**Background**
Tunnelling contractors drill, charge and blast large road, rail and cavern headings. They need one self-propelled, three-boom underground drilling rig (a drill jumbo) with a crew basket, so that drilling, charging and scaling need no second machine. The maker builds rigs to order, about 30 a year, each for a single customer. It has a heavy plate, machining, welding, sheet-metal, painting and assembly works, and regular suppliers of castings, forgings, profiles, mouldings, hydraulics, drivetrains and electronics.

**Goals**
- Drill faces up to 14 m wide and 11 m high from one set-up.
- Drill 48 mm blast holes 4.5 m deep, using the customers' T38/R32 drill steel.
- Keep the holes parallel within 2 degrees as a boom moves, without realigning each one.
- Allow rods to be coupled for longer probe holes on at least two booms.
- Lift two people with tools and explosives, 400 kg in all, to any part of the face. Their floor must stay level, and they must be able to come down when all pumps have stopped.
- Tram between headings with no cable connected, at 15 km/h on the level, and climb ramps of 1 in 7.

**Constraints**
- Site supply at the face: 400 V, three-phase; electrical load 237 kW. Power and water points are up to 80 m away.
- The rig must travel through drives 4.5 m wide and 4.5 m high.
- Mass: 57 t at most.
- Falling-object protection to ISO 3449 over the operators' station.
- Emergency stops at the operators' station, in the basket and on both sides at ground level.
- Wet, muddy, abrasive surroundings with falling rock. Crews grease and repair the rig underground with hand tools and a hoist.

# The design

**What the face asks for**

The hard points are the crown, 11 m up, and the floor corners, 7 m from the centre line. All three booms must meet one face plane, so reach straight up is worth little if the feed ends metres short of the rock.

**1. Raise the outer booms**

Each drill boom measures 6.58 m from lift pin to head pin, plus 1.6 m of telescope. On a fixed root 2.18 m up, it reaches only 9.9 m in the plane that the retracted centre boom can still drill. So the outer booms stand on risers, each carried by a 1.67 m arm and a parallel link that keep it upright.

- **Crown:** the root rises to 5.78 m. With the boom at 50 degrees, the rod reaches 5.78 + 6.27 + 0.17 + 0.91 = 13.1 m.
- **Floor corner:** with the arm level and the boom 30 degrees down, 7 m takes 36 of the 45 degrees of swing.
- **Travel:** the arms sink to -60 degrees, behind the front wheels. Their cylinders need 1,555 of stroke from 1,112 closed, so they are two-stage telescopic. At -60 the lever is only 190 mm: 298 kN × 0.19 = 57 kNm, against 48 for an allowed 5.8 t.

**2. Two cylinders for lift and swing**

Each drill boom hangs on a tripod: one main cross and two 160 mm cylinders. Equal strokes lift and opposite strokes swing. One lift cylinder of equal force would need a 226 mm bore, and a separate swing drive as well.

- **Lift:** 2 × 422 kN × 0.497 m = 419 kNm with the boom level. I allow 2 t at 9.2 m and 2.2 t at 4.5 m, which is 278 kNm. Straight ahead, the margin stays above 1.4 over the whole lift.
- **Tubes:** S355, 280 × 280 × 15 outside and 220 × 220 × 16 inside. At the outer tube's mouth, about 120 kNm on 760 cm³ gives 158 MPa.
- **Root:** a raised boom loads its lugs across their thickness, so the main lugs are 60 mm thick, with a web between each pair.

**3. Parallel holes by oil**

Angle sensors and servo valves could hold the feed's direction, but they put electronics on every boom. Instead, a smaller tripod at the head is piped to the rear one. Its levers are 320 and 168 mm against 500 and 260, and the linked cylinder areas are in the same ratio, 0.64. A valve section trims each link.

**4. Roll, dump and a long feed**

A 20 kNm rotary actuator rolls the feed through 360 degrees; a cylinder dumps it through 90. The feed hangs 500 mm to one side, so rolling moves the rod round the boom's end.

- **Drive:** a full-stroke pushing cylinder would be over 10.5 m long when extended, on a 7.06 m beam. A cylinder of 2,635 mm stroke, with ropes that double its travel, gives 5,270. At 140 bar it gives 43.6 kN, so a rope carries 21.8 kN; it breaks at 98.
- **Beam:** an aluminium extrusion, with metal in a deep keel and two upper lips because the tail overhangs the middle of its rear shoe by 4.1 m. Stock lengths and our saw stop at 6 m, so a 1,060 mm nose is joined by a steel bar and eight M12 screws. Stainless slide strips run unbroken over the joint.
- **Hoses:** five DN16 hoses roll round an acetal drum whose grooves have a 128 mm radius. The compact hose chosen allows 100.
- **Coupling rods:** both outer feeds carry two swing-in grippers, parked before the drill passes.

**5. A basket boom above the others**

Two telescopic stages put the level pin 9.6 m from the lift pin. At 65 degrees the floor stands 12.0 m up. Two 125 mm cylinders give 253 kNm with the boom level. The load is 174: 0.4 t at 10.7 m, 0.7 t of basket at 10.2 m and 1.4 t of boom at 4.5 m.

A master cylinder at the root feeds a slave under the basket and keeps its floor level. A tilt switch locks the boom at 5 degrees. A 24 V pump with a hand lever lowers the basket when everything else has stopped.

**6. A rigid carrier on four jacks**

An articulated frame turns more tightly, but puts a hinge between the boom console and the rear jacks. I choose an unhinged frame with butt-welded 45 mm side plates, and a steered, rocking rear axle. The front axle has twin tyres.

The front jacks slide out to 1.87 m from the middle. With 300 kN on one, its beam presses on pads 425 mm apart with 790 and 490 kN. Diaphragms back the beam there, and collars or a rib back the housing.

**7. Diesel to tram, mains to drill**

A battery would avoid exhaust, but needs charging points that the sites don't promise. A 179 kW diesel gives 777 Nm; × 4.2 × 24 / 0.635 m = 123 kN in first gear. A 1 in 7 ramp asks for about 86 kN, with 3 % rolling resistance.

At the face, three 75 kW motors each drive 145 cm³ of piston pumps, or 215 l/min. Cable and water hose have a powered reel each, with 100 m on it.

**Making 30 a year**

- **Frame, booms, arms:** cut plate and sawn S355 tube, welded, with pivot bores finished after welding. This volume doesn't repay casting patterns for so many different shapes.
- **Pivots:** 42CrMo4 pins, turned, hardened and ground; crosses, arms and links turn on them in pressed bronze bushes. Four pin diameters, 40 to 90 mm, cover the heavy joints. A flat on each headed pivot pin lies against a fixed keeper.
- **Feed beams:** 90 a year use 635 m of profile, enough for an extrusion die.
- **Covers, tanks, decks:** S235 sheet and plate, cut, bent and welded.
- **Bought:** cylinders, rotary actuators, axles, engine, gearbox, pumps, valves, rock drills and reel drives.

**Assembly and service**

1. Weld and paint the frame; fit gearbox, engine, axles, wheels and jacks.
2. Fit the arms and risers, tanks, services, platform, canopy, pump sets and reels.
3. Build each boom on a stand. All four use the same 40 mm root plate, with fourteen M24 bolts and two dowels.
4. Fit the basket boom with its basket first, then each drill boom with its head, wrist, holder and feed.
5. Route hoses along the booms, with free loops at the moving joints; connect and test.

Shimmed bronze pads, shoe liners and rod-guide bushes are replaceable. A bolted hatch in the left deck opens over the batteries, compressor and water pump.

**Check against the brief**

- **Face 14 × 11 m:** met by pivot geometry for an arched face, at crown and floor corners. Missed for a square one, whose upper corners lie about 0.9 m sideways beyond the outer booms in the plane that the centre boom can drill. Clearance between working booms is to be tested. A square face needs a longer telescope stroke on the outer booms, whose tubes still overlap by 2 m at full reach, at a cost in lifting margin: does the buyer have such faces?
- **Holes 4.5 m deep, 48 mm, T38/R32:** met; 5.27 m of travel, with the bit starting level with the nose pad.
- **Parallel within 2 degrees:** missed at the far corners. I estimate 1.5 degrees over the lift but 6.5 there, so the operator must trim. Angle sensors and a controller must work the trim sections instead, through electric pilot valves. That puts electronics on the booms after all, but the oil links still do most of the turning.
- **Coupled rods:** missed. Two feeds have grippers, but a 55 mm coupling passes neither the 42 mm rod-guide bushes nor the nose pad's 54 mm bore. Long probe holes need an opening rod guide and a wider pad. Nor can the coupling follow a 48 mm bit into the rock, so they also need a larger bit on extension rods: which do the customers have?
- **Basket, 400 kg:** lifting moment met straight ahead; swung positions to be tested. Reach is missed at the outer corners: with the rig as close as it can drill, the basket stops about 1 m short of the lower ones, so the rig moves up for charging. If the buyer wants no such move, the basket boom needs a longer stage, at a cost in lifting margin and front axle load.
- **Level floor and descent without pumps:** provided; to be tested.
- **15 km/h, 1 in 7:** met by calculation; 17 km/h at 425 degrees a second of wheel speed in third gear.
- **400 V, 237 kW:** the three pump motors alone take all of it at their rated output, 225 / 0.95. Missed at full flow and 210 bar, where each set's 215 l/min is 75 kW of oil before the pumps' losses; the pumps need power limiters. Missed by about 1 kW more when the charger also runs at full output, as nothing holds it back; it needs an interlock.
- **Supply 80 m away:** met for length, with 100 m on each reel. Close to a supply point, up to three layers of cable stay wound at 420 A, so their heating must be worked out.
- **4.5 × 4.5 m drive:** 3.02 m across the front jack feet, and about 3.85 m high with the basket stowed. Stowing the feeds and hose loops is to be tested.
- **57 t:** met at 51 t.
- **ISO 3449:** to be tested. The canopy is 10 mm plate; the basket's 4 mm roof is no substitute for scaling first. Crews scale from the basket, so its roof and posts must also pass a falling-object test, raised and standing on their two 32 mm cylinders; their weight eats into the boom's lifting margin.
- **Emergency stops:** met, four stations.
- **Mud, grit and upkeep underground:** not shown. Pivots have grease nipples, but pivots and slides still lack seals and wipers, which must be added. Changing pressed bushes with hand tools and a hoist is to be tried on the first rig.

The price of this reach is a rig 16.8 m long, whose feed tips sweep a radius of about 11 m: tight junctions need cutting back. The front axle carries an estimated 38 t of its 40 t rating, so its tyres need confirming at tramming speed. At 9.5 t each, and 10 t at the axle's full rating, they need a higher load rating. A larger size would have to go on both axles, which one shaft line drives, with rims and arches to suit. A fully extended, dumped feed may ask 19.8 of the roll actuator's 20 kNm, and the beam's tail may droop 50 mm. Both are estimates to be tested on the first rig. A feed that rolls back could crush someone, so the actuator must be a size larger, and heavier for the lift and for a front axle with only 2 t to spare. Three of them and the stronger basket roof may use that up, so the axle load must be summed again, for both axles and also on a 1 in 7 ramp, which shifts weight to the lower one; beyond 40 t in front or 15 t behind, axle and tyres must both be stronger.

I haven't yet put these changes into the model that follows. Its release waits for the basket roof, tyres, roll actuator, axle loads, angle sensors with their controller and pilot valves, rod guides, nose pads, seals and wipers, pump power limiters, cable heating and charger interlock; the longer reaches and the probe steel wait for the buyer's answers.

design.py (build123d, millimetres) builds the pieces and their assembly, and ends with product, the parts list, where each made piece names the folder of its shop programs. Its other words: bodies: what moves as one, the first standing still; joins: how the copies of a body hold; joints: a tree, each at 0 in the pose drawn; stops: copies that meet at the end of a range; loops: pins that close a linkage; couples: gears, screws, belts and cables; cables: drawn only; order: each copy with the way it comes from, and how far; show: about six seconds of the product at work; yearly: how many are made in a year; spec: the ratings, loads, sizes and flows of such a product; drives: what moves each axis; tools: tool points with their payload. Part 1 of 8:

FILE: design.py
"""Sizes are in the rig's axes: X forward from the front axle, Y to the left, Z up from the floor.
Plates are drawn flat on XY, sections along X, and round pieces along Z."""
import math
from collections import defaultdict, namedtuple
from contextlib import contextmanager
from functools import cache

from build123d import *


S355, S235, CRMO = "structural steel S355", "mild steel S235", "alloy steel 42CrMo4"
ALLOY, BRONZE, ACETAL, STAINLESS = "aluminium 6061-T6", "phosphor bronze", "acetal (POM)", "stainless steel 304"
ORANGE, PALE, GREY, DARK = "#e8621a paint", "#dedcd8 paint", "#686c70 paint", "#33363a paint"
ZINC, CHROME, RUBBER, BEAM_GREY = "zinc steel", "chrome", "black rubber", "#8d8880 paint"
X, Y, Z = Vector(1, 0, 0), Vector(0, 1, 0), Vector(0, 0, 1)
SIDES = (1, -1)
OIL_BAR = 210
CHAMFER = 1
SLIP = 0.1  # a side, where a turned sleeve is welded into a cut hole
FIT_UP = 1.5  # a side, where a collar is welded round a hollow section as it comes from the mill
PITCH = {3: 0.5, 4: 0.7, 6: 1, 8: 1.25, 10: 1.5, 12: 1.75, 16: 2, 20: 2.5, 24: 3}
CLEAR = {3: 3.4, 4: 4.5, 6: 6.6, 8: 9, 10: 11, 12: 13.5, 16: 17.5, 20: 22, 24: 26}
HEX_HEAD = {6: (10, 4), 8: (13, 5.3), 10: (16, 6.4), 12: (18, 7.5), 16: (24, 10), 20: (30, 12.5), 24: (36, 15)}  # ISO 4017

# A raised boom pries each cross on its upright pin, so a cross's two bores lie close together
Pivot = namedtuple("Pivot", "pin seat block offset lug head head_t flat keeper thread pitch nut nut_t press bush")
LARGE_KEEPER, SMALL_KEEPER = (16, 60), (10, 32)  # the side and the length of a square bar
HEAVY = Pivot(pin=90, seat=100, block=160, offset=0, lug=45, head=120, head_t=12, flat=50, keeper=LARGE_KEEPER, thread=85, pitch=2, nut=110, nut_t=22, press=0.09, bush=120)
LARGE = Pivot(pin=80, seat=90, block=150, offset=102, lug=40, head=110, head_t=12, flat=45, keeper=LARGE_KEEPER, thread=75, pitch=2, nut=98, nut_t=20, press=0.09, bush=60)
MEDIUM = Pivot(pin=60, seat=76, block=120, offset=90, lug=30, head=84, head_t=10, flat=34, keeper=LARGE_KEEPER, thread=55, pitch=2, nut=75, nut_t=17, press=0.08, bush=48)
SMALL = Pivot(pin=40, seat=52, block=84, offset=70, lug=20, head=56, head_t=6, flat=23, keeper=SMALL_KEEPER, thread=35, pitch=1.5, nut=53, nut_t=11, press=0.06, bush=34)
BUSH_FLANGE, PIN_PLAY, END_PLAY, RELIEF = 5, 0.1, 0.5, 4
UNDERCUT, UNDERCUT_DEEP = 3, 0.5  # lets a bush's flange seat on the edge of its bore
EYE_HALF = {MEDIUM: 31, SMALL: 21}  # half the gap between the lugs of a cylinder's eye
LUG_REACH = {LARGE: 130, MEDIUM: 130, SMALL: 80}
NIPPLE, NIPPLE_BACK = 6, 10  # the grease nipples' thread, and how far one stands behind a cross's level bore
BOSS_D, BOSS_LENGTH, BOSS_LEAD = 80, 25, 2  # the bosses that carry a small pin in the walls of a hollow section


def gap(pivot):
    """Half the room between the two lugs that hold a cross."""
    return pivot.block / 2 + BUSH_FLANGE + END_PLAY


def span(pivot, t=None):
    """The width over the two lugs that hold a cross; t is their thickness, if it isn't the usual one."""
    return 2 * (gap(pivot) + (t or pivot.lug))


def eye_span(pivot):
    """The width over the two lugs that hold a cylinder's eye."""
    return 2 * (EYE_HALF[pivot] + pivot.lug)


# ---------------------------------------------------------------- the list of pieces
PIECES = {}


def title(make):
    return make.__name__.removeprefix("make_").replace("_", " ").capitalize()


def made(material, finish, **more):
    """Enters a piece that the shop makes."""
    def enter(make):
        PIECES[title(make)] = {"folder": make.__name__.removeprefix("make_"), "material": material, "finish": finish, **more}
        return cache(make)
    return enter


def bought(name, finish=None, kg=None, taps=(), **more):
    """Enters a standard part or a unit as sold; taps are its tapped holes (d, mouth, way in, depth)."""
    def enter(make):
        entry = {"bought": name, **more}
        if finish:
            entry["finish"] = finish
        if kg:
            entry["grams"] = round(kg * 1000)
        if taps:
            entry["threads"] = [{"male": False, "d": d, "pitch": PITCH[d], "from": list(at), "to": list(Vector(at) + way * deep)} for d, at, way, deep in taps]
        PIECES[title(make)] = entry
        return cache(make)
    return enter


# ---------------------------------------------------------------- sketches
def contour(spots):
    """A face from (start, middle, end) of each corner's arc, with straight lines between them."""
    edges = []
    for (start, middle, end), following in zip(spots, spots[1:] + spots[:1]):
        if (end - start).length > 1e-6:
            edges.append(Edge.make_three_point_arc(start, middle, end))
        if (following[0] - end).length > 1e-6:
            edges.append(Edge.make_line(end, following[0]))
    face = Face(Wire(edges))
    return face if face.normal_at().Z > 0 else -face


def outline(*corners):
    """A polygon through (x, y) or (x, y, corner radius)."""
    points, spots = [Vector(*c[:2]) for c in corners], []
    for k, (corner, here) in enumerate(zip(corners, points)):
        radius = corner[2] if len(corner) > 2 else 0
        back, on = (points[k - 1] - here).normalized(), (points[(k + 1) % len(points)] - here).normalized()
        half = math.acos(max(-1, min(1, back.dot(on)))) / 2
        leg = radius / math.tan(half)
        middle = here + (back + on).normalized() * (radius / math.sin(half) - radius) if radius else here
        spots.append((here + back * leg, middle, here + on * leg))
    return contour(spots)


def mirrored(*half):
    """An outline that is symmetric about x = 0, from the corners of its right half."""
    return outline(*half, *[(-c[0], *c[1:]) for c in reversed(half)])


def rect(x0, x1, y0, y1, radius=0):
    return outline((x0, y0, radius), (x1, y0, radius), (x1, y1, radius), (x0, y1, radius))


def disc(d, x=0, y=0):
    return Face(Wire.make_circle(d / 2, Plane((x, y, 0))))


def belt(*wheels):
    """The outline of a belt laid anticlockwise round circles (x, y, radius); radius 0 is a corner."""
    normals = []
    for (x0, y0, r0), (x1, y1, r1) in zip(wheels, wheels[1:] + wheels[:1]):
        normals.append(math.atan2(y1 - y0, x1 - x0) - math.acos((r0 - r1) / math.hypot(x1 - x0, y1 - y0)))
    spots = []
    for k, (x, y, r) in enumerate(wheels):
        turn = (normals[k] - normals[k - 1]) % math.tau
        spots.append(tuple(Vector(x + r * math.cos(a), y + r * math.sin(a)) for a in (normals[k - 1], normals[k - 1] + turn / 2, normals[k])))
    return contour(spots)


def slot(d, start, end):
    return belt((*start, d / 2), (*end, d / 2))


def polar(radius, degrees):
    return radius * math.cos(math.radians(degrees)), radius * math.sin(math.radians(degrees))


def circle_of(count, diameter):
    """A bolt circle whose holes straddle the axes."""
    return [polar(diameter / 2, (k + 0.5) * 360 / count) for k in range(count)]


def four(dx, dy, x=0, y=0):
    return [(x + i * dx, y + j * dy) for i in SIDES for j in SIDES]


def holes(points, d):
    return [disc(d, x, y) for x, y in points]


Tube = namedtuple("Tube", "w h wall")  # a hollow section to EN 10219, with corners of twice its wall


def boss_gap(size):
    """The room between the two pin bosses of a hollow section. They are welded on a gauge, and so take up the section's tolerance."""
    return size.w - 2 * (size.wall + FIT_UP)


def boss_span(size):
    return boss_gap(size) + 2 * BOSS_LENGTH


def inside_of(size):
    """The width of a cylinder's eye that is pinned inside a hollow section; it passes the narrowest that the mill may roll."""
    return boss_gap(size) - 2 * END_PLAY


def boss_holes(x):
    return [(x, Y * s, BOSS_D) for s in SIDES]


def tube_face(size, grow=0):
    return rect(-size.w / 2 - grow, size.w / 2 + grow, -size.h / 2 - grow, size.h / 2 + grow, 2 * size.wall + grow)


def window(size):
    """A collar's opening: it is tacked on the section's top, and clears its tolerance and bulge at the other three sides, where the weld bridges the gap."""
    return Pos(0, -FIT_UP) * tube_face(size, FIT_UP)


# ---------------------------------------------------------------- features, used inside a BuildPart
def block(x0, x1, y0, y1, z0, z1, radius=0, mode=Mode.ADD):
    """A block with its upright edges rounded."""
    extrude(Plane.XY.offset(z0) * rect(x0, x1, y0, y1, radius), z1 - z0, dir=Z, mode=mode)


def boss(at, way, d, length, mode=Mode.ADD):
    add(Solid.make_cylinder(d / 2, length, Plane(at, z_dir=way)), mode=mode)


def bore(at, way, d, depth):
    boss(at, way, d, depth, Mode.SUBTRACT)


def tapped(at, way, d, depth, deep=None):
    """A blind thread, with its tap drill three pitches deeper, or run on to deep as a grease way."""
    core, deep = d - PITCH[d], deep or depth + 3 * PITCH[d]
    bore(at, way, d, depth)
    bore(at, way, core, deep)
    add(Solid.make_cone(core / 2, 0, 0.3 * core, Plane(Vector(at) + way * deep, z_dir=way)), mode=Mode.SUBTRACT)


def spigot(at, way, d, length):
    """A locating pin for a reamed hole of diameter d, with its lead-in."""
    r = d / 2 - 0.02
    boss(at, way, 2 * r, length - CHAMFER)
    add(Solid.make_cone(r, r - CHAMFER, CHAMFER, Plane(Vector(at) + way * (length - CHAMFER), z_dir=way)))


def sideways(face, y0, y1, mode=Mode.ADD):
    """A side view (x, z), extruded across from y0 to y1."""
    extrude(Plane.XZ.offset(-y0) * face, y1 - y0, dir=Y, mode=mode)


def lengthways(face, x0, x1, mode=Mode.ADD):
    """An end view (y, z), extruded along from x0 to x1."""
    extrude(Plane.YZ.offset(x0) * face, x1 - x0, dir=X, mode=mode)


def spun(*profile, mode=Mode.ADD):
    """A profile of (x, radius) or (x, radius, corner radius), revolved about X."""
    revolve(outline(*profile), Axis.X, mode=mode)


def sockets(threads):
    """The tapped holes of a bought unit."""
    for d, at, way, deep in threads:
        bore(at, way, d, deep)


# ---------------------------------------------------------------- families of pieces
def plate(t, shape, *openings, edge_threads=()):
    """A cut plate with its holes and windows, and threads tapped into its edges."""
    with BuildPart() as piece:
        with BuildSketch():
            add(shape)
            if openings:
                add(list(openings), mode=Mode.SUBTRACT)
        extrude(amount=t)
        for d, at, way, deep in edge_threads:
            tapped(at, way, d, deep)
    return piece.part


def box_tube(size, length, wall_holes=(), mitre=0):
    """A sawn hollow section; wall_holes are (x, the wall's outward normal, d), with a height if they lie off its middle."""
    with BuildPart() as piece:
        with BuildSketch(Plane.YZ):
            add(tube_face(size))
            add(tube_face(size, -size.wall), mode=Mode.SUBTRACT)
        extrude(amount=length + (size.h if mitre else 0))
        if mitre:
            split(bisect_by=Plane((length, 0, 0), z_dir=X.rotate(Axis.Y, -mitre)), keep=Keep.BOTTOM)
        for x, out, d, *up in wall_holes:
            mouth = Vector(x, out.Y * size.w / 2, out.Z * size.h / 2 + sum(up))
            bore(mouth, -out, d, size.wall)
    return piece.part


def round_tube(d, wall, length):
    with BuildPart() as piece:
        with BuildSketch(Plane.YZ):
            Circle(d / 2)
            Circle(d / 2 - wall, mode=Mode.SUBTRACT)
        extrude(amount=length)
    return piece.part


def coped_tube(d, span, first, second):
    """Stands between two tubes that run along Z at x = 0 and x = span, and is notched to fit them."""
    with BuildPart() as piece:
        add(Pos(0.42 * first, 0, 0) * round_tube(d, 2.6, span - 0.42 * (first + second)))
        for x, across_d in ((0, first), (span, second)):
            bore((x, 0, -d), Z, across_d, 2 * d)
    return piece.part


def turned(*profile):
    """A turned piece from its half section (radius, z)."""
    with BuildPart() as piece:
        with BuildSketch(Plane.XZ):
            add(outline(*profile))
        revolve(axis=Axis.Z)
    return piece.part


def sleeve(d, inside, length):
    """A thick boss with lead-in chamfers."""
    r, i, c = d / 2, inside / 2, CHAMFER
    return turned((i + c, 0), (r - c, 0), (r, c), (r, length - c), (r - c, length), (i + c, length), (i, length - c), (i, c))


def bush_sleeve(d, pivot, length):
    """A boss of hollow bar with a bush's seat in each end; the room between the bushes is filled through a grease nipple."""
    r, i, c, deep = d / 2, pivot.seat / 2, CHAMFER, pivot.bush + 2
    with BuildPart() as piece:
        add(turned((i + c, 0), (r - c, 0), (r, c), (r, length - c), (r - c, length), (i + c, length), (i, length - c), (i, length - deep), (i - 2, length - deep), (i - 2, deep), (i, deep), (i, c)))
        bore((r, 0, length / 2), -X, NIPPLE, r)
    return piece.part


Fold = namedtuple("Fold", "t radius path")  # sheet thickness, inside radius, and the corners of its middle surface


def leg_plane(fold, leg):
    """The middle surface of one leg: x runs along the path from the leg's first corner, y along the bends."""
    start, end = Vector(*fold.path[leg]), Vector(*fold.path[leg + 1])
    return Plane(start, x_dir=end - start, z_dir=(end - start).cross(Z))


def folded(fold, z0, z1, cuts=()):
    """A sheet with parallel bends along Z; cuts are (leg, face on that leg)."""
    points, faces = [Vector(*p) for p in fold.path], {1: [], -1: []}
    ways = [(b - a).normalized() for a, b in zip(points, points[1:])]
    for here, before, after in zip(points, ways[:1] + ways, ways + ways[-1:]):
        out, turn = Z.cross(before + after) / (1 + before.dot(after)), before.cross(after).Z
        for side in SIDES:
            corner = here + out * (side * fold.t / 2)
            faces[side].append((corner.X, corner.Y, 0 if abs(turn) < 1e-9 else fold.radius + fold.t * (side * turn < 0)))
    with BuildPart() as piece:
        extrude(Plane.XY.offset(z0) * outline(*faces[1], *reversed(faces[-1])), z1 - z0, dir=Z)
        if cuts:
            add([Solid.extrude(leg_plane(fold, leg).offset(-fold.t) * face, leg_plane(fold, leg).z_dir * 2 * fold.t) for leg, face in cuts], mode=Mode.SUBTRACT)
    return piece.part


Bend = namedtuple("Bend", "d wall radius path")  # a bent tube (a rod, with no wall) and the corners of its centre line


def bent(bend):
    with BuildPart() as piece:
        with BuildLine() as centre:
            FilletPolyline(*bend.path, radius=bend.radius)
        with BuildSketch(Plane(bend.path[0], z_dir=Vector(bend.path[1]) - Vector(bend.path[0]))):
            Circle(bend.d / 2)
            if bend.wall:
                Circle(bend.d / 2 - bend.wall, mode=Mode.SUBTRACT)
        sweep(path=centre.wire())
    return piece.part


def hex_bolt(d, length):
    flats, high = HEX_HEAD[d]
    with BuildPart() as piece:
        with BuildSketch():
            RegularPolygon(flats / 2, 6, major_radius=False)
        extrude(amount=high)
        boss((0, 0, 0), -Z, d, length)
    return piece.part


def shank(pivot, grip):
    """The half section of a pin, e8 in H8, from its threaded end up to z = 0."""
    r, c, crest = (pivot.pin - PIN_PLAY) / 2, CHAMFER, pivot.thread / 2
    root, run_out, end = crest - pivot.pitch, END_PLAY - grip, -grip - pivot.nut_t - 2 * pivot.pitch
    return (0, end), (root, end), (crest, end + pivot.pitch), (crest, run_out), (root, run_out), (root, run_out + RELIEF), (r - c, run_out + RELIEF), (r, run_out + RELIEF + c), (r, 0)


def pin(pivot, grip):
    """Its head bears on z = 0, and a shaft nut on the far lug. The flat on the head lies against a keeper, so that the pin turns neither with the nut nor with its bushes."""
    head, top = pivot.head / 2, pivot.head_t
    with BuildPart() as piece:
        add(turned(*shank(pivot, grip), (head, 0), (head, top - CHAMFER), (head - CHAMFER, top), (0, top)))
        block(pivot.flat, head, -head, head, 0, top, mode=Mode.SUBTRACT)
    return piece.part


def keeper(size):
    """A length of square bar, welded beside a pin's head."""
    thick, length = size
    with BuildPart() as piece:
        block(-length / 2, length / 2, 0, thick, 0, thick)
    return piece.part


def keeper_place(pivot):
    """From the middle of the head's underside."""
    return Pos(pivot.flat + END_PLAY, 0, 0) * Rot(0, 0, -90)


def ledge(pivot, at, flat, way):
    """On a bought fork, the keeper is part of the unit."""
    add(Location(Plane(at, x_dir=flat, z_dir=way)) * keeper_place(pivot) * KEEPERS[pivot.keeper]())


def nut_of(pivot):
    thread = {"male": False, "d": pivot.thread, "pitch": pivot.pitch, "from": [0, 0, 0], "to": [0, 0, pivot.nut_t]}
    return bought(f"self-locking slotted shaft nut GUK M{pivot.thread}x{pivot.pitch}", ZINC, material="steel", threads=[thread])


def shaft_nut(pivot):
    """Its spanner slots and locking ring are left out"""
    r, i = pivot.nut / 2, pivot.thread / 2
    return turned((i, 0), (r, 0), (r, pivot.nut_t), (i, pivot.nut_t))


def bush(pivot):
    """A flanged bronze bush, pressed in up to its flange at z = 0; its bore then closes to size. The spiral groove that leads the grease out to the flange is left out"""
    r, i, flange, long, c = (pivot.seat + pivot.press) / 2, (pivot.pin + pivot.press) / 2, pivot.block / 2 - 5, pivot.bush, CHAMFER
    return turned((i + c, -long), (r - c, -long), (r, c - long), (r, -UNDERCUT), (r - UNDERCUT_DEEP, -UNDERCUT), (r - UNDERCUT_DEEP, 0), (flange, 0), (flange, BUSH_FLANGE), (i + c, BUSH_FLANGE), (i, BUSH_FLANGE - c), (i, c - long))


def cross(pivot):
    """The link of a universal joint: an upright bore at x = 0 and a level one ahead of it, each with a grease hole between its bushes."""
    half = pivot.block / 2
    with BuildPart() as piece:
        with BuildSketch():
            add(belt((-half + 12, -half + 12, 12), (pivot.offset, 0, half), (-half + 12, half - 12, 12)))
            add(disc(pivot.seat, pivot.offset), mode=Mode.SUBTRACT)
        extrude(amount=pivot.block)
        bore((0, half, half), -Y, pivot.seat, pivot.block)
        bore((0, 0, pivot.block), -Z, NIPPLE, half)
        bore((pivot.offset - NIPPLE_BACK, half, half), -Y, NIPPLE, half)
    return piece.part


def lug(pivot, reach, base, t=None):
    """A lug whose bore is at the origin and whose foot lies at x = -reach."""
    return plate(t or pivot.lug, belt((-reach, -base / 2, 0), (0, 0, pivot.block / 2), (-reach, base / 2, 0)), disc(pivot.pin))


# Double-acting cylinders. Each end is (kind, width): an eye, a fork, a ball eye or a tapped pad
# valve is the side on which the counterbalance valve stands, or False where it is let into the base
Ram = namedtuple("Ram", "bore rod stroke closed pivot base end valve", defaults=[True])
PAD_THREAD = (20, 40)
OIL_FILM, BALL_VEE = 0.1, math.radians(15)


def ram_name(ram):
    return f"hydraulic cylinder {ram.bore}/{ram.rod} x {ram.stroke}, {ram.closed} closed, {ram.base[0]} and {ram.end[0]} ends, 250 bar"


def ram_force(ram):
    return round(OIL_BAR / 10 * math.pi / 4 * ram.bore ** 2)


def ram_pull(ram):
    return round(ram_force(ram) * (1 - (ram.rod / ram.bore) ** 2))


def ram_outside(ram):
    return round(1.17 * ram.bore)


def ram_neck(ram, end):
    """From the middle of an end to where the barrel or the bare rod begins."""
    return {"pad": 50, "fork": 1.75 * ram.pivot.pin + 10, "long eye": 5 * ram.pivot.pin}.get(end[0], 1.25 * ram.pivot.pin + 5)


def ram_end(ram, end, way, d):
    """One end of a cylinder at the origin, with its neck of diameter d towards way (1 or -1 along X)."""
    (kind, width), pivot, neck = end, ram.pivot, ram_neck(ram, end)
    if kind == "pad":
        boss((0, 0, 0), X * way, d, neck)
        bore((0, 0, 0), X * way, *PAD_THREAD)
        return
    r = pivot.block / 2 if kind != "ball" else 1.1 * pivot.pin
    if kind == "fork":
        sideways(outline((-way * r, -r, r), (way * neck, -r), (way * neck, r), (-way * r, r, r)), -span(pivot) / 2, span(pivot) / 2)
        block(*sorted((-way * (r + 1), way * (neck - 20))), -gap(pivot), gap(pivot), -r - 1, r + 1, mode=Mode.SUBTRACT)
        ledge(pivot, Y * (span(pivot) / 2), X * way, Y)
    else:
        boss((0, -width / 2, 0), Y, 2 * r, width)
        block(*sorted((0, way * neck)), -min(width, d) / 2, min(width, d) / 2, -0.35 * min(d, 2 * r), 0.35 * min(d, 2 * r))
    if kind == "ball":
        # the bearing's outer ring holds its ball in a vee
        ball = 0.75 * pivot.pin + 0.05
        crest, mouth = ball / math.cos(BALL_VEE), (ball - width / 2 * math.sin(BALL_VEE)) / math.cos(BALL_VEE)
        revolve(outline((0, -width / 2), (mouth, -width / 2), (crest, 0), (mouth, width / 2), (0, width / 2)), Axis.Y, mode=Mode.SUBTRACT)
    else:
        bore((0, -200, 0), Y, pivot.pin, 400)


def ram_barrel(ram):
    start, end, d = ram_neck(ram, ram.base), ram.closed - ram_neck(ram, ram.end) - 5, ram_outside(ram)
    with BuildPart() as piece:
        ram_end(ram, ram.base, 1, d)
        boss((start, 0, 0), X, d, end - start)
        if ram.valve:
            block(start + 30, start + 130, -0.3 * d, 0.3 * d, 0.3 * d * ram.valve, (0.5 * d + 32) * ram.valve)
        bore((start + 15, 0, 0), X, ram.bore, ram.stroke + ram.bore / 2)
        bore((start + 15, 0, 0), X, ram.rod + OIL_FILM, end)
    return piece.part


def ram_rod(ram):
    neck, piston = ram_neck(ram, ram.end), ram_neck(ram, ram.base) + 15 - ram.closed
    with BuildPart() as piece:
        ram_end(ram, ram.end, -1, ram.rod)
        boss((piston, 0, 0), X, ram.rod, -piston - neck)
        boss((piston, 0, 0), X, ram.bore - OIL_FILM, ram.bore / 2)
    return piece.part


def barrel_of(ram, finish=DARK):
    kg = 7.85e-6 * math.pi / 4 * (ram_outside(ram) ** 2 * ram.closed - ram.bore ** 2 * (ram.stroke + ram.bore / 2) - ram.rod ** 2 * (ram.closed - ram.stroke))
    return bought(ram_name(ram), finish, round(kg), [(PAD_THREAD[0], (0, 0, 0), X, PAD_THREAD[1])] * (ram.base[0] == "pad"), material="steel")


def rod_of(ram):
    length = ram.closed - ram_neck(ram, ram.base) * (ram.base[0] == "long eye")
    kg = 7.85e-6 * math.pi / 4 * (ram.rod ** 2 * length + ram.bore ** 3)
    return bought(ram_name(ram), CHROME, round(kg), [(PAD_THREAD[0], (0, 0, 0), -X, PAD_THREAD[1])] * (ram.end[0] == "pad"), material="steel")


def eye_ball(pivot):
    """The inner ring of a spherical plain bearing, with its two distance collars."""
    half = EYE_HALF[pivot] - END_PLAY
    with BuildPart() as piece:
        Sphere(0.75 * pivot.pin, rotation=(90, 0, 0))
        block(-pivot.pin, pivot.pin, -half, half, -pivot.pin, pivot.pin, mode=Mode.INTERSECT)
        bore((0, -half, 0), Y, pivot.pin, 2 * half)
    return piece.part


# ---------------------------------------------------------------- bolts, pins, bushes, crosses and lugs
# Bolts are of class 10.9, and go in with thread locker, which also seals those in the tanks' lids
@bought("ISO4017 M6x16")
def make_bolt_m6x16():
    return hex_bolt(6, 16)


@bought("ISO4017 M6x20")
def make_bolt_m6x20():
    return hex_bolt(6, 20)


@bought("ISO4017 M6x70")
def make_bolt_m6x70():
    return hex_bolt(6, 70)


@bought("ISO4017 M8x20")
def make_bolt_m8x20():
    return hex_bolt(8, 20)


@bought("ISO4017 M8x25")
def make_bolt_m8x25():
    return hex_bolt(8, 25)


@bought("ISO4017 M8x30")
def make_bolt_m8x30():
    return hex_bolt(8, 30)


@bought("ISO4017 M10x25")
def make_bolt_m10x25():
    return hex_bolt(10, 25)


@bought("ISO4017 M10x35")
def make_bolt_m10x35():
    return hex_bolt(10, 35)


@bought("ISO4017 M10x100")
def make_bolt_m10x100():
    return hex_bolt(10, 100)


@bought("ISO4017 M10x130")
def make_bolt_m10x130():
    return hex_bolt(10, 130)


@bought("ISO4017 M12x25")
def make_bolt_m12x25():
    return hex_bolt(12, 25)


@bought("ISO4017 M12x40")
def make_bolt_m12x40():
    return hex_bolt(12, 40)


@bought("ISO4017 M12x50")
def make_bolt_m12x50():
    return hex_bolt(12, 50)


@bought("ISO4017 M16x35")
def make_bolt_m16x35():
    return hex_bolt(16, 35)


@bought("ISO4017 M16x60")
def make_bolt_m16x60():
    return hex_bolt(16, 60)


@bought("ISO4017 M20x45")
def make_bolt_m20x45():
    return hex_bolt(20, 45)


@bought("ISO4017 M20x60")
def make_bolt_m20x60():
    return hex_bolt(20, 60)


@bought("ISO4017 M20x70")
def make_bolt_m20x70():
    return hex_bolt(20, 70)


@bought("ISO4017 M24x70")
def make_bolt_m24x70():
    return hex_bolt(24, 70)


DOWEL_D, DOWEL_HALF = 20, 25


@bought(f"ISO2338 {DOWEL_D}x{2 * DOWEL_HALF}")
def make_dowel():
    r, end = DOWEL_D / 2, 2 * DOWEL_HALF
    return turned((0, 0), (r - CHAMFER, 0), (r, 3), (r, end - 3), (r - CHAMFER, end), (0, end))


@bought("grease nipple DIN 71412 A, M6", ZINC, 0.004, material="steel", threads=[{"male": True, "d": NIPPLE, "pitch": PITCH[NIPPLE], "from": [0, 0, 0], "to": [0, 0, -5.5]}])
def make_grease_nipple():
    with BuildPart() as piece:
        with BuildSketch():
            RegularPolygon(3.5, 6, major_radius=False)
        extrude(amount=3)
        boss((0, 0, -5.5), Z, NIPPLE, 15)
    return piece.part


@made(S355, ORANGE)
def make_large_keeper():
    return keeper(LARGE_KEEPER)


@made(S355, ORANGE)
def make_small_keeper():
    return keeper(SMALL_KEEPER)


KEEPERS = {LARGE_KEEPER: make_large_keeper, SMALL_KEEPER: make_small_keeper}


@made(S355, ORANGE)
def make_pin_boss():
    """Welded through the wall of a hollow section; its inner end, at z = 0, leads the cylinder's eye in"""
    r, i, c, top = BOSS_D / 2 - SLIP, SMALL.pin / 2, CHAMFER, BOSS_LENGTH
    return turned((i + c, 0), (r - BOSS_LEAD, 0), (r, BOSS_LEAD), (r, top - c), (r - c, top), (i + c, top), (i, top - c), (i, c))


@nut_of(HEAVY)
def make_heavy_nut():
    return shaft_nut(HEAVY)


@made(BRONZE, "bronze")
def make_heavy_bush():
    return bush(HEAVY)


@nut_of(LARGE)
def make_large_nut():
    return shaft_nut(LARGE)


@made(BRONZE, "bronze")
def make_large_bush():
    return bush(LARGE)


@made(S355, ORANGE)
def make_large_cross():
    return cross(LARGE)


@made(CRMO, ZINC)
def make_large_pin():
    return pin(LARGE, span(LARGE))


@nut_of(MEDIUM)
def make_medium_nut():
    return shaft_nut(MEDIUM)


@made(BRONZE, "bronze")
def make_medium_bush():
    return bush(MEDIUM)


@made(S355, ORANGE)
def make_medium_cross():
    return cross(MEDIUM)


@made(CRMO, ZINC)
def make_medium_pin():
    return pin(MEDIUM, span(MEDIUM))


@made(S355, ORANGE)
def make_medium_lug():
    return lug(MEDIUM, LUG_REACH[MEDIUM], 180)


@made(CRMO, ZINC)
def make_medium_eye_pin():
    return pin(MEDIUM, eye_span(MEDIUM))


@nut_of(SMALL)
def make_small_nut():
    return shaft_nut(SMALL)


@made(BRONZE, "bronze")
def make_small_bush():
    return bush(SMALL)


@made(S355, ORANGE)
def make_small_cross():
    return cross(SMALL)


@made(CRMO, ZINC)
def make_small_pin():
    return pin(SMALL, span(SMALL))


@made(S355, ORANGE)
def make_small_lug():
    return lug(SMALL, LUG_REACH[SMALL], 120)


@made(CRMO, ZINC)
def make_small_eye_pin():
    return pin(SMALL, eye_span(SMALL))


# ---------------------------------------------------------------- drill boom
# Root: the boom and two cylinders hang on crosses. The origin is the boom's swing pin.
PLATE_T, PLATE_HALF, PLATE_TOP, PLATE_BOTTOM = 40, 390, 155, -630
PLATE_BOLTS = [(s * 350, 110 - 130 * k) for s in SIDES for k in range(4)] + [(s * 70, -570) for s in SIDES] + four(190, 110)
PLATE_DOWELS = [(s * 190, -250) for s in SIDES]
PLATE_BACK = LUG_REACH[LARGE] + PLATE_T
TRIPOD_Y, TRIPOD_Z = 260, -500
# A raised boom loads the root's lugs across their thickness, most of all when its feed stings the roof.
# So they are thick, and a web behind the cross joins each pair
RootLugs = namedtuple("RootLugs", "t base web")
MAIN_LUGS, FOOT_LUGS = RootLugs(60, 300, 20), RootLugs(50, 220, 40)
SWING, LIFT = (-45, 45), (-45, 70)
# Outer boom, from the lift pin
OUTER, OUTER_START, OUTER_END, END_T = Tube(280, 280, 15), 230, 4330, 25
ROD_EYE_X, ROD_EYE_Z, COLLAR_T, COLLAR_HALF, GUARD_TOP, GUARD_LOW = 2250, -290, 40, 365, -195, -525
# Ahead of each rod eye a gusset stands in line with the rod, and leads its push into the tube's lower corner
GUSSET_T, GUSSET_LENGTH, GUSSET_HIGH, GUSSET_SLANT = 25, 600, 270, 50
GUARD = Fold(10, 150, [(COLLAR_HALF + 5, GUARD_TOP), (COLLAR_HALF + 5, GUARD_LOW), (-COLLAR_HALF - 5, GUARD_LOW), (-COLLAR_HALF - 5, GUARD_TOP)])
GUARD_BACK, MOUTH_T = 300, 20
# Parallel holding: the oil that leaves a lift cylinder's rod side fills the head cylinder of the other hand. Their areas
# are as 0.64 to 1, and so are the two tripods, so the head turns back by what the boom lifts and swings
# The levers know no limits, so each tripod's strokes end before its cylinders meet the boom: the highest lift leaves little swing
FULL_SWING_LIFT = 30  # up to this lift, a boom has its whole swing
LIFT_RAM = Ram(160, 125, 930, 1805, MEDIUM, ("fork", 0), ("ball", 44))
# Telescope: wear pads at the outer's mouth and the inner's tail
# Shims under the pads take up the tubes' tolerance and the wear; they are drawn as part of the pads
PAD_T, PAD_LENGTH, PAD_WIDTH, PAD_MIDDLE, PAD_SCREWS = 14.5, 200, 140, 135, (-60, 60)
FACES = (Y, Z, -Y, -Z)
INNER, INNER_LENGTH = Tube(220, 220, 16), 4250
BOOM_CLOSED, TELESCOPE_BASE = 6580, 600
TELESCOPE_RAM = Ram(90, 63, 1600, 3850, SMALL, ("eye", inside_of(OUTER)), ("eye", inside_of(INNER)), False)
# Nose of the inner boom, from the head's tilt pin
NOSE_BACK, NOSE_FRONT = -1580, -200
# The head's cylinders stand on a collar, and a gusset over each side of the nose backs it
NOSE_COLLAR_T, NOSE_GUSSET_T = 50, 25
NOSE_HALF, NOSE_WALL, NOSE_DEEP, NOSE_SHALLOW = 100, 12, 165, 105  # a box of four plates: half its width, and half its depth at the back and the front
NOSE_TAPER = math.degrees(math.atan2(NOSE_DEEP - NOSE_SHALLOW, NOSE_FRONT - NOSE_BACK))


def nose_depth(x):
    """Half the nose's depth at x."""
    return NOSE_DEEP - (x - NOSE_BACK) * math.tan(math.radians(NOSE_TAPER))


NOSE_BOLTS = four(80, 35, -400, -45)  # in each side, for hose clamps
INNER_BACK = NOSE_BACK - END_T - INNER_LENGTH
TRAY_Z, TRAY_LENGTH, TRAY_HALF = 200, 3000, 90
TRAY_HIGH, TRAY_T = 45, 5
TRAY_CLAMPS_X, CLAMP_T = (-3350, -2500), 12
HEAD_RAM_X, HEAD_RAM_Y, HEAD_RAM_Z = -1280, 168, 300
HEAD_RAM = Ram(125, 63, 630, 985, SMALL, ("ball", 28), ("fork", 0))
HOOP_X, NOSE_EYE_X, HOSE_EYE_REACH, HOSE_EYE_T = -800, -640, 105, 12
NOSE_EYE_Z, NOSE_COLLAR_X = -nose_depth(NOSE_EYE_X) - HOSE_EYE_REACH, HEAD_RAM_X - LUG_REACH[SMALL] - NOSE_COLLAR_T
HOOP = Bend(20, 0, 60, [(0, NOSE_HALF, 40), (0, 285, 40), (0, 285, 430), (0, -285, 430), (0, -285, 40), (0, -NOSE_HALF, 40)])
# Head, from its swing pin
HEAD_REACH, HEAD_T, HEAD_CROSS_Z, ROLL_Z = 100, 40, 320, 170
# Under a raised boom the head's cylinders load its lugs across their thickness, so these are thick, and the small crosses share two wide ones
HEAD_LUG_T, HEAD_LUG_BASE, CROSS_LUG_T, CROSS_LUG_WAIST = 40, 190, 30, 65
HEAD_LOW, HEAD_WAIST, HEAD_TOP = (190, -290), (255, -20), (255, 230)  # the corners of its plate, from the roll axis
HEAD_BACK, HEAD_WALL, HEAD_RIB_T, HEAD_RIB_HIGH = 10, 12, 20, 100
HEAD_SKIRT = Fold(HEAD_WALL, 30, [(s * (y - HEAD_WALL / 2), z) for s, y, z in ((1, *HEAD_WAIST), (1, HEAD_LOW[0], HEAD_LOW[1] + HEAD_WALL / 2), (-1, HEAD_LOW[0], HEAD_LOW[1] + HEAD_WALL / 2), (-1, *HEAD_WAIST))])
ROLL_D, ROLL_FLANGE_D, ROLL_FLANGE_T, ROLL_HUB, ROLL_LENGTH, ROLL_NM = 250, 340, 30, 110, 690, 20000
ROLL_BOLTS, WRIST_BOLTS, SHIELD_BOLTS = circle_of(12, 300), circle_of(12, 170), [(228, 20), (228, 90)]
# The actuator is centred by a spigot at each end; one pin clocks its foot, and four carry its torque into the wrist
FOOT_SPIGOT, FOOT_PIN, WRIST_SPIGOT, WRIST_PINS = 80, (0, -110), 60, circle_of(4, 110)
# Wrist, from the roll actuator's foot
YOKE_T, YOKE_FRONT_T, YOKE_HALF, YOKE_R, CROSS_D, CROSS_Z = 30, 20, 132, 122, 146, 215
WRIST_SHELL = Fold(10, YOKE_R, [(s * (YOKE_HALF + 5), z) for s, z in ((1, CROSS_Z), (1, -YOKE_HALF - 5), (-1, -YOKE_HALF - 5), (-1, CROSS_Z))])
CROSS_X, HOLDER_BOSS_D = ROLL_LENGTH + YOKE_T + CROSS_D / 2, 140
FEED_OFFSET, CROSS_BACK, HOLDER_BOSS = 500, 150, 210
CROSS_LENGTH = CROSS_BACK + FEED_OFFSET - HOLDER_BOSS / 2 - BUSH_FLANGE - END_PLAY
DUMP_BASE, DUMP_EYE, DUMP_Y, DUMP = (230, -190), (1080, 20), 230, (-3, 90)
# The feed is tail-heavy, so the dump cylinder holds it by its ring side. A port relief of 160 bar lets it push no harder than it pulls
DUMP_RAM, DUMP_LEAST_LEVER = Ram(100, 50, 450, 860, SMALL, ("long eye", 40), ("eye", 40), -1), 188
SHAFT_GRIP = CROSS_LENGTH + HOLDER_BOSS + 2 * (BUSH_FLANGE + END_PLAY)
SHAFT_END, SHAFT_CAP_T = LARGE.nut_t + 2 * LARGE.pitch, 8  # how far the cross shaft's thread stands out, and the floor of the cap on it
HANGER = (250, -310)
# Feed holder, from the cross shaft
HOLDER, HOLDER_BACK, HOLDER_FRONT, HOLDER_Z = Tube(160, 120, 8), -950, 1710, 134
EAR_T, TABLE_T, TABLES_X = 15, 20, (-780, 1500)
STUB_D, STUB_EYE = 90, 40.4
STUB_LENGTH = DUMP_Y - STUB_EYE / 2 + HOLDER.w / 2 + EAR_T + 10
EXTEND_BASE, SHAFT_ON_BEAM = -850, 4900
EXTEND_PUSH_BAR, EXTEND_PULL_BAR = 80, 160  # port reliefs: they keep the rod from buckling, and limit what the boom bears at the face
EXTEND_RAM = Ram(80, 63, 1800, 2250, SMALL, ("eye", inside_of(HOLDER)), ("pad", 0), False)


@made(S355, ORANGE)
def make_boom_plate():
    return plate(PLATE_T, rect(-PLATE_HALF, PLATE_HALF, PLATE_BOTTOM, PLATE_TOP, 50), *holes(PLATE_BOLTS, CLEAR[24]), *holes(PLATE_DOWELS, DOWEL_D))


def root_web(pivot, lugs):
    half = lugs.base / 2 - lugs.web
    return plate(lugs.web, rect(-half, half, -gap(pivot), gap(pivot)))


@made(S355, ORANGE)
def make_large_lug():
    return lug(LARGE, LUG_REACH[LARGE], MAIN_LUGS.base, MAIN_LUGS.t)


@made(S355, ORANGE)
def make_main_web():
    return root_web(LARGE, MAIN_LUGS)


@made(CRMO, ZINC)
def make_swing_pin():
    return pin(LARGE, span(LARGE, MAIN_LUGS.t))


@made(S355, ORANGE)
def make_foot_lug():
    return lug(MEDIUM, LUG_REACH[MEDIUM], FOOT_LUGS.base, FOOT_LUGS.t)


@made(S355, ORANGE)
def make_foot_web():
    return root_web(MEDIUM, FOOT_LUGS)


@made(CRMO, ZINC)
def make_foot_pin():
    return pin(MEDIUM, span(MEDIUM, FOOT_LUGS.t))


@made(S355, ORANGE)
def make_root_cheek():
    foot = OUTER_START - END_T
    return plate(LARGE.lug, belt((0, 0, LARGE.block / 2), (foot, -115, 0), (foot, 115, 0)), disc(LARGE.pin))


@made(S355, ORANGE)
def make_root_end_plate():
    """Closes the outer tube of any of the four booms; the hole passes the telescope's hoses."""
    return plate(END_T, rect(-148, 148, -148, 148, 25), disc(100, 0, 70))


def pad_holes(middle, d):
    """The screw holes of four wear pads round a tube."""
    return [(middle + x, out, d) for x in PAD_SCREWS for out in FACES]


@made(S355, ORANGE)
def make_outer_boom():
    length = OUTER_END - OUTER_START
    return box_tube(OUTER, length, pad_holes(length - PAD_MIDDLE, CLEAR[8]) + boss_holes(TELESCOPE_BASE - OUTER_START))


def collar(size, *openings):
    shape = mirrored((COLLAR_HALF, -400, 95), (COLLAR_HALF, GUARD_TOP - 20, 120), (size.w / 2 + 15, size.h / 2 + 30, 55))
    return plate(COLLAR_T, shape, window(size), *openings)


@made(S355, ORANGE)
def make_boom_collar():
    return collar(OUTER)


@made(S355, ORANGE)
def make_collar_gusset():
    return plate(GUSSET_T, outline((0, 0), (GUSSET_LENGTH, 0), (GUSSET_LENGTH, 15), (60, GUSSET_HIGH), (0, GUSSET_HIGH)))


@made(S235, ORANGE)
def make_rod_guard():
    """Z runs along the boom from the rod eyes; their pins go in through the two holes."""
    down, high, front = GUARD_TOP - ROD_EYE_Z, GUARD_TOP - GUARD_LOW, LUG_REACH[MEDIUM] + COLLAR_T
    sweep_back = lambda x: outline((x(0), front + 10), (x(0), -90, 150), (x(150), -GUARD_BACK, 30), (x(170), -GUARD_BACK), (x(170), -GUARD_BACK - 10), (x(-10), -GUARD_BACK - 10), (x(-10), front + 10))
    return folded(GUARD, -GUARD_BACK, front, [(leg, cut) for leg, x in ((0, lambda x: x), (2, lambda x: high - x)) for cut in (disc(100, x(down), 0), sweep_back(x))])


@made(S355, ORANGE)
def make_mouth_collar():
    """Stiffens the mouth; the hose tray rides over it."""
    return plate(MOUTH_T, rect(-165, 165, -170, TRAY_Z - 3, 30), window(OUTER))


def wear_pad(length, screws):
    with BuildPart() as piece:
        block(-length / 2, length / 2, -PAD_WIDTH / 2, PAD_WIDTH / 2, 0, PAD_T)
        for x in screws:
            bore((x, 0, 0), Z, 8, PAD_T)
    return piece.part


@made(BRONZE, "bronze")
def make_mouth_pad():
    return wear_pad(PAD_LENGTH, PAD_SCREWS)


SUNK_HEAD, SUNK_DEPTH = 17.92, 3  # ISO 10642 M8, and how far it lies under the sliding face


@made(BRONZE, "bronze")
def make_tail_pad():
    mouth = SUNK_HEAD / 2 + SUNK_DEPTH
    with BuildPart() as piece:
        block(-PAD_LENGTH / 2, PAD_LENGTH / 2, -PAD_WIDTH / 2, PAD_WIDTH / 2, 0, PAD_T)
        with Locations([(x, 0, PAD_T) for x in PAD_SCREWS]):
            CounterSinkHole(CLEAR[8] / 2, mouth, counter_sink_angle=90)
    return piece.part


@bought("ISO10642 M8x20")
def make_pad_screw():
    return turned((0, -20), (4, -20), (4, 4 - SUNK_HEAD / 2), (SUNK_HEAD / 2, 0), (0, 0))


@made(S355, GREY)
def make_inner_boom():
    eye = TELESCOPE_BASE + TELESCOPE_RAM.closed - BOOM_CLOSED - INNER_BACK
    return box_tube(INNER, INNER_LENGTH, pad_holes(PAD_MIDDLE, 8) + boss_holes(eye))


@made(S355, ORANGE)
def make_nose_back_plate():
    return plate(END_T, rect(-125, 125, -NOSE_DEEP - 12, TRAY_Z, 25), disc(60))


@made(S355, ORANGE)
def make_nose_side():
    return plate(NOSE_WALL, outline((NOSE_BACK, -NOSE_DEEP), (NOSE_FRONT, -NOSE_SHALLOW), (NOSE_FRONT, NOSE_SHALLOW), (NOSE_BACK, NOSE_DEEP)), *holes(NOSE_BOLTS, 12))


@made(S355, ORANGE)
def make_nose_flange():
    """The nose's top and its bottom, between the sides."""
    return plate(NOSE_WALL, rect(1, NOSE_FRONT - NOSE_BACK, NOSE_WALL - NOSE_HALF, NOSE_HALF - NOSE_WALL))


@made(S355, ORANGE)
def make_nose_front_plate():
    return plate(END_T, rect(-NOSE_HALF - 4, NOSE_HALF + 4, -NOSE_SHALLOW - 4, NOSE_SHALLOW + 4, 8), disc(40))


@made(S355, ORANGE)
def make_nose_cheek():
    return lug(MEDIUM, -NOSE_FRONT - END_T, 210)


@made(S355, ORANGE)
def make_nose_collar():
    """It straddles the nose, from its top down the sides."""
    top = nose_depth(NOSE_COLLAR_X)
    shape = outline((NOSE_HALF, top), (NOSE_HALF, -130), (125, -130, 15), (225, 150, 60), (225, 370, 30), (-225, 370, 30), (-225, 150, 60), (-125, -130, 15), (-NOSE_HALF, -130), (-NOSE_HALF, top))
    return plate(NOSE_COLLAR_T, shape, disc(90, 0, HEAD_RAM_Z))


@made(S355, ORANGE)
def make_nose_gusset():
    return plate(NOSE_GUSSET_T, outline((NOSE_BACK, NOSE_DEEP), (NOSE_COLLAR_X, nose_depth(NOSE_COLLAR_X)), (NOSE_COLLAR_X, 345), (NOSE_COLLAR_X - 40, 345), (NOSE_BACK, TRAY_Z - 5)))


@made(S235, ORANGE)
def make_hose_tray():
    """A length of channel, open upward."""
    with BuildPart() as piece:
        block(-TRAY_HALF, TRAY_HALF, 0, TRAY_HIGH, -TRAY_LENGTH, 0)
        block(TRAY_T - TRAY_HALF, TRAY_HALF - TRAY_T, TRAY_T, TRAY_HIGH, -TRAY_LENGTH, 0, mode=Mode.SUBTRACT)
    return piece.part


@made(S235, ORANGE)
def make_tray_clamp():
    """Bridges the tray's two edges, and keeps the hoses in it."""
    edge, half = TRAY_HIGH, TRAY_HALF - TRAY_T / 2
    return plate(CLAMP_T, outline((half - 8, edge), (half + 12, edge), (half + 12, 185, 60), (-half - 12, 185, 60), (-half - 12, edge), (8 - half, edge), (8 - half, 165, 40), (half - 8, 165, 40)))


@made(S235, ORANGE)
def make_guard_hoop():
    return bent(HOOP)


@made(S235, ORANGE)
def make_hose_eye():
    return plate(HOSE_EYE_T, belt((-HOSE_EYE_REACH, -45, 0), (0, 0, 86), (-HOSE_EYE_REACH, 45, 0)), disc(136))


@made(S355, ORANGE)
def make_head_plate():
    """Its origin is on the roll axis."""
    return plate(HEAD_T, mirrored((*HEAD_LOW, 40), (*HEAD_WAIST, 40), (*HEAD_TOP, 12)), disc(FOOT_SPIGOT), disc(DOWEL_D, *FOOT_PIN), *holes(ROLL_BOLTS, 16), *holes([(s * y, z) for y, z in SHIELD_BOLTS for s in SIDES], 10))


@made(S235, DARK)
def make_hose_shield():
    """Keeps the feed's hoses off the head cylinders."""
    return plate(6, outline((205, -15, 8), (342, -15, 12), (342, 120, 40), (290, 300, 12), (262, 300), (262, 120, 10), (205, 120, 8)), *holes(SHIELD_BOLTS, CLEAR[10]))


@made(S355, ORANGE)
def make_head_lug():
    return lug(MEDIUM, HEAD_REACH, HEAD_LUG_BASE, HEAD_LUG_T)


@made(S355, ORANGE)
def make_head_cross_lug():
    """One plate with an eye for each small cross; its foot lies along x, and the forks swing in the bay between the eyes."""
    y, r, reach = HEAD_RAM_Y, SMALL.block / 2, LUG_REACH[SMALL]
    shape = mirrored((y + 70, -reach), (y + r, r, r), (y - r, r, r), (y - r, CROSS_LUG_WAIST - reach, 15))
    return plate(CROSS_LUG_T, shape, *holes([(s * y, 0) for s in SIDES], SMALL.pin))

@made(S355, ORANGE)
def make_head_rib():
    """From the actuator's flange out to a corner of the plate."""
    return plate(HEAD_RIB_T, outline((0, 0), (135, 0), (135, 15), (20, HEAD_RIB_HIGH), (0, HEAD_RIB_HIGH)))


@made(S355, ORANGE)
def make_head_skirt():
    """The sides and the floor of the head's box; the swing pin goes in through the notch."""
    middle = HEAD_SKIRT.path[1][0]
    return folded(HEAD_SKIRT, HEAD_BACK, HEAD_REACH, [(1, rect(middle - 55, middle + 55, -62, 62, 20))])


@made(S355, ORANGE)
def make_head_cheek():
    """Carries the box's side up to its lid, ahead of where a cylinder's fork swings."""
    low, top, front = HEAD_WAIST[1] + 2, HEAD_TOP[1], HEAD_REACH
    return plate(HEAD_WALL, outline((front, low), (front, top), (front - 22, top), (front - 22, 70, 30), (HEAD_BACK, 30, 20), (HEAD_BACK, low)))


@made(S355, ORANGE)
def make_head_lid():
    """The pins of the two small crosses go in through its holes, in which their heads and keepers stand."""
    # The bay in its back edge clears a cylinder's fork at the lowest lift
    front, back, half = HEAD_REACH + HEAD_T, -60, HEAD_TOP[0]
    shape = outline((front, -half, 10), (front, half, 10), (10, half, 40), (back, half - 90, 40), (back, 125, 20), (0, 95, 20), (0, -95, 20), (back, -125, 20), (back, 90 - half, 40), (10, -half, 40))
    return plate(HEAD_WALL, shape, *holes([(HEAD_REACH - LUG_REACH[SMALL], s * HEAD_RAM_Y) for s in SIDES], SMALL.head + 24))


ROLL_UNIT = f"helical rotary actuator, 360 deg, {ROLL_NM // 1000} kNm at 210 bar, with bearings and counterbalance valve"
ROLL_THREADS = [(16, (ROLL_LENGTH, y, z), -X, 36) for y, z in WRIST_BOLTS]
ROLL_BORE, ROLL_SHAFT, ROLL_ROOM = 210, 130, (ROLL_HUB + 60, ROLL_LENGTH - 110)


@bought(ROLL_UNIT, ORANGE, 120, ROLL_THREADS, material="steel")
def make_roll_housing():
    """It turns on the shaft, and carries the wrist."""
    r, bearing, (a, b), start, end = ROLL_D / 2, (ROLL_SHAFT + OIL_FILM) / 2, ROLL_ROOM, ROLL_HUB + 1, ROLL_LENGTH
    with BuildPart() as piece:
        spun((start, bearing), (start, r), (end, r), (end, 0), (b + 55, 0), (b + 55, bearing), (b, bearing), (b, ROLL_BORE / 2), (a, ROLL_BORE / 2), (a, bearing))
        spigot((end, 0, 0), X, WRIST_SPIGOT, 28)
        for y, z in WRIST_PINS:
            spigot((end, y, z), X, DOWEL_D, 25)
        sockets(ROLL_THREADS)
    return piece.part


@bought(ROLL_UNIT, DARK, 125, material="steel")
def make_roll_shaft():
    """The shaft with its flange, the hub that holds its valve and ports, its two thrust collars and the splined piston between them."""
    r, piston, a, b = ROLL_SHAFT / 2, (ROLL_BORE - OIL_FILM) / 2, ROLL_ROOM[0] + 0.2, ROLL_ROOM[1] - 0.2
    with BuildPart() as piece:
        spun((0, 0), (0, ROLL_FLANGE_D / 2), (ROLL_FLANGE_T, ROLL_FLANGE_D / 2), (ROLL_FLANGE_T, ROLL_D / 2), (ROLL_HUB, ROLL_D / 2), (ROLL_HUB, r), (b + 54, r), (b + 54, 0))
        for x, radius, length in ((a, piston - 4, 30), (a + 120, piston, 140), (b - 30, piston - 4, 30)):
            boss((x, 0, 0), X, 2 * radius, length)
        spigot((0, 0, 0), -X, FOOT_SPIGOT, 15)
        spigot((0, *FOOT_PIN), -X, DOWEL_D, 12)
        for y, z in ROLL_BOLTS:
            bore((0, y, z), X, CLEAR[16], ROLL_FLANGE_T)
    return piece.part


def yoke(t, *openings):
    return plate(t, mirrored((YOKE_HALF, -YOKE_HALF, YOKE_R), (YOKE_HALF, CROSS_Z)), *openings)


@made(S355, ORANGE)
def make_wrist_back_yoke():
    return yoke(YOKE_T, disc(WRIST_SPIGOT), *holes(WRIST_PINS, DOWEL_D), *holes(WRIST_BOLTS, CLEAR[16]))


@made(S355, ORANGE)
def make_wrist_front_yoke():
    return yoke(YOKE_FRONT_T, disc(212))


@made(S355, ORANGE)
def make_wrist_shell():
    """Wraps the two yokes, and closes the housing up to the cross tube, which lies in its two saddles."""
    high = CROSS_Z + YOKE_HALF + WRIST_SHELL.t / 2
    return folded(WRIST_SHELL, ROLL_LENGTH, CROSS_X + CROSS_D / 2 + YOKE_FRONT_T, [(leg, disc(CROSS_D, x, CROSS_X)) for leg, x in ((0, 0), (2, high))])


@made(S355, ORANGE)
def make_cross_tube():
    return bush_sleeve(CROSS_D, LARGE, CROSS_LENGTH)


@made(S355, ORANGE)
def make_dump_lever():
    return plate(SMALL.lug, belt((0, 0, 105), (*DUMP_BASE, 45)), disc(CROSS_D + 2 * SLIP), disc(SMALL.pin, *DUMP_BASE))


@made(S235, ORANGE)
def make_hose_hanger():
    """From the front yoke's face, under the roll axis, out to the eye that carries the wrist's hose loop."""
    x, z = HANGER[0], HANGER[1] + HOSE_EYE_REACH
    return plate(15, outline((0, -138), (70, -138, 40), (x - 110, z), (x + 25, z), (x + 25, z + 40, 15), (x - 95, z + 40, 20), (85, -106, 60), (0, -106)))


@made(CRMO, ZINC)
def make_cross_shaft():
    with BuildPart() as piece:
        add(pin(LARGE, SHAFT_GRIP))
        tapped((0, 0, -SHAFT_GRIP - SHAFT_END), Z, 10, 20)
    return piece.part


@made(ALLOY, "aluminium")
def make_shaft_cap():
    """Covers the cross shaft's nut; the shaft's end lies on z = 0."""
    r, room, hole, rim = CROSS_D / 2, LARGE.nut / 2 + 3, CLEAR[10] / 2, 1 - SHAFT_END
    return turned((room, rim), (r, rim), (r, SHAFT_CAP_T - 2), (r - 2, SHAFT_CAP_T), (hole, SHAFT_CAP_T), (hole, 0), (room, 0))


@made(S355, ORANGE)
def make_holder_tube():
    return box_tube(HOLDER, HOLDER_FRONT - HOLDER_BACK, boss_holes(EXTEND_BASE - HOLDER_BACK))


@made(S355, ORANGE)
def make_holder_ear():
    top = HOLDER_Z + 20
    return plate(EAR_T, outline((-520, top), (-520, 90), (-90, -115, 110), (120, -115, 110), (220, 60, 60), (420, 90), (420, top)), disc(HOLDER_BOSS_D + 2 * SLIP))


@made(S355, ORANGE)
def make_holder_boss():
    return sleeve(HOLDER_BOSS_D, LARGE.pin, HOLDER_BOSS)


@made(S355, ORANGE)
def make_stub_ear():
    x, top = DUMP_EYE[0], HOLDER_Z + 20
    return plate(EAR_T, outline((x - 220, top), (x - 220, 85), (x - 60, -55, 60), (x + 190, -75, 35), (x + 240, 85), (x + 240, top)), disc(STUB_D + 2 * SLIP, *DUMP_EYE), disc(36, x + 160, -25))


@made(S355, ORANGE)
def make_dump_stub():
    return sleeve(STUB_D, SMALL.pin, STUB_LENGTH)


@made(CRMO, ZINC)
def make_stub_pin():
    return pin(SMALL, STUB_LENGTH + STUB_EYE)


@barrel_of(LIFT_RAM)
def make_lift_barrel():
    return ram_barrel(LIFT_RAM)


@rod_of(LIFT_RAM)
def make_lift_rod():
    return ram_rod(LIFT_RAM)


@bought(ram_name(LIFT_RAM), CHROME, 1.3, material="steel")
def make_lift_ball():
    return eye_ball(LIFT_RAM.pivot)


@barrel_of(TELESCOPE_RAM)
def make_telescope_barrel():
    return ram_barrel(TELESCOPE_RAM)


@rod_of(TELESCOPE_RAM)
def make_telescope_rod():
    return ram_rod(TELESCOPE_RAM)


@barrel_of(HEAD_RAM)
def make_head_barrel():
    return ram_barrel(HEAD_RAM)


@rod_of(HEAD_RAM)
def make_head_rod():
    return ram_rod(HEAD_RAM)


@bought(ram_name(HEAD_RAM), CHROME, 0.4, material="steel")
def make_head_ball():
    return eye_ball(HEAD_RAM.pivot)


@barrel_of(DUMP_RAM)
def make_dump_barrel():
    return ram_barrel(DUMP_RAM)


@rod_of(DUMP_RAM)
def make_dump_rod():
    return ram_rod(DUMP_RAM)


@barrel_of(EXTEND_RAM)
def make_extension_barrel():
    return ram_barrel(EXTEND_RAM)


@rod_of(EXTEND_RAM)
def make_extension_rod():
    return ram_rod(EXTEND_RAM)


@made(CRMO, ZINC)
def make_outer_boom_pin():
    return pin(SMALL, boss_span(OUTER))


@made(CRMO, ZINC)
def make_inner_boom_pin():
    return pin(SMALL, boss_span(INNER))


@made(CRMO, ZINC)
def make_holder_pin():
    return pin(SMALL, boss_span(HOLDER))


# ---------------------------------------------------------------- feed, from the rear end of the beam, level with the foot of its lower guide ways
# The beam is painted, as the anodising bath takes 3,000. Stock, saw and paint booth take 6,000, so a short nose of the same extrusion is screwed on
# where the beam bends least, by a splice bar inside the keel; the slide bars run unbroken over both
BEAM_LENGTH, BEAM_JOINT = 7060, 6000
SPLICE_T, SPLICE_HALF, SPLICE_SCREWS, SPLICE_HEAD = 25, 250, [(x, s * 40) for x in (40, 210) for s in SIDES], 26.9  # the screws, from the joint; ISO 10642 M12
RAIL_Y, RAILS_Z, RAIL = 88, (20, 130), 20  # the four diamond guide ways, and half their diagonal
WEB_Y, CHANNEL_Y, CHANNEL_Z = 78, 70, 52
# The tail overhangs the holder by up to 4.1 m, so the section has its metal far out: in a thick keel that hangs between the lower shoes, and in two lips over the channel
KEEL_Y, KEEL_Z, KEEL_T, CHANNEL_T, LIP_Y, LIP_Z = 66, -18, 16, 6, 30, 120
STRIP_IN, STRIP_OUT = [RAIL + off * math.sqrt(2) for off in (0.02, 0.82)]  # half the diagonals of a slide bar, which is 0.8 thick
STRIP_LIP, LINER_PLAY = 5, 0.4  # how far it hooks round a guide way, and the play at its crest
SHOE_LENGTH, SHOE_LOW, SHOE_HIGH, SHOE_Y, SHOE_BOLT_Y, SHOE_BOLT_X, LINER_HALF = 200, 36, 44, 150, 128, 65, 20
CRADLE_T, CRADLE_Z = 20, RAILS_Z[1] + SHOE_HIGH
BEAM_Z = HOLDER_Z + HOLDER.h / 2 + TABLE_T + SHOE_HIGH - RAILS_Z[0]  # above the cross shaft
EXTEND_Z = HOLDER_Z - BEAM_Z
END_BOLTS = [(s * RAIL_Y, z) for s in SIDES for z in RAILS_Z]
REAR_T, NOSE_T, ROD_Z, BUFFER_Z, BUFFER_D, BUFFER_LENGTH = 30, 25, 311, 255, 190, 112
DRILL_TRAVEL, FEED_RAM_Z, FEED_PORTS_Y, FEED_PORT_HOLE = 5270, 93, (-42, 42), 36
FEED_BAR = 140  # the feed's own relief: 44 kN on the cylinder, 22 kN on a rope
DRUM_X, DRUM_D, DRUM_HIGH, HOSE_PITCH = 190, 280, 190, 34
ROPE_D, ROPE_R, SHEAVE_T, RETURN_SHEAVE_X, GUIDE_SHEAVE_X = 10, 84, 22, 377, 4310  # the ropes bend at 17 diameters
# Drum and sheaves turn on shouldered axles, each clamped to its cradle by a nut that leaves the wheel its end play
Axle = namedtuple("Axle", "d length")
SHEAVE_AXLE, DRUM_AXLE, AXLE_HEAD_T, AXLE_RIM, GREASE_WAY = Axle(80, SHEAVE_T + 2 * END_PLAY), Axle(60, DRUM_HIGH + 2 * END_PLAY), 8, 10, 4
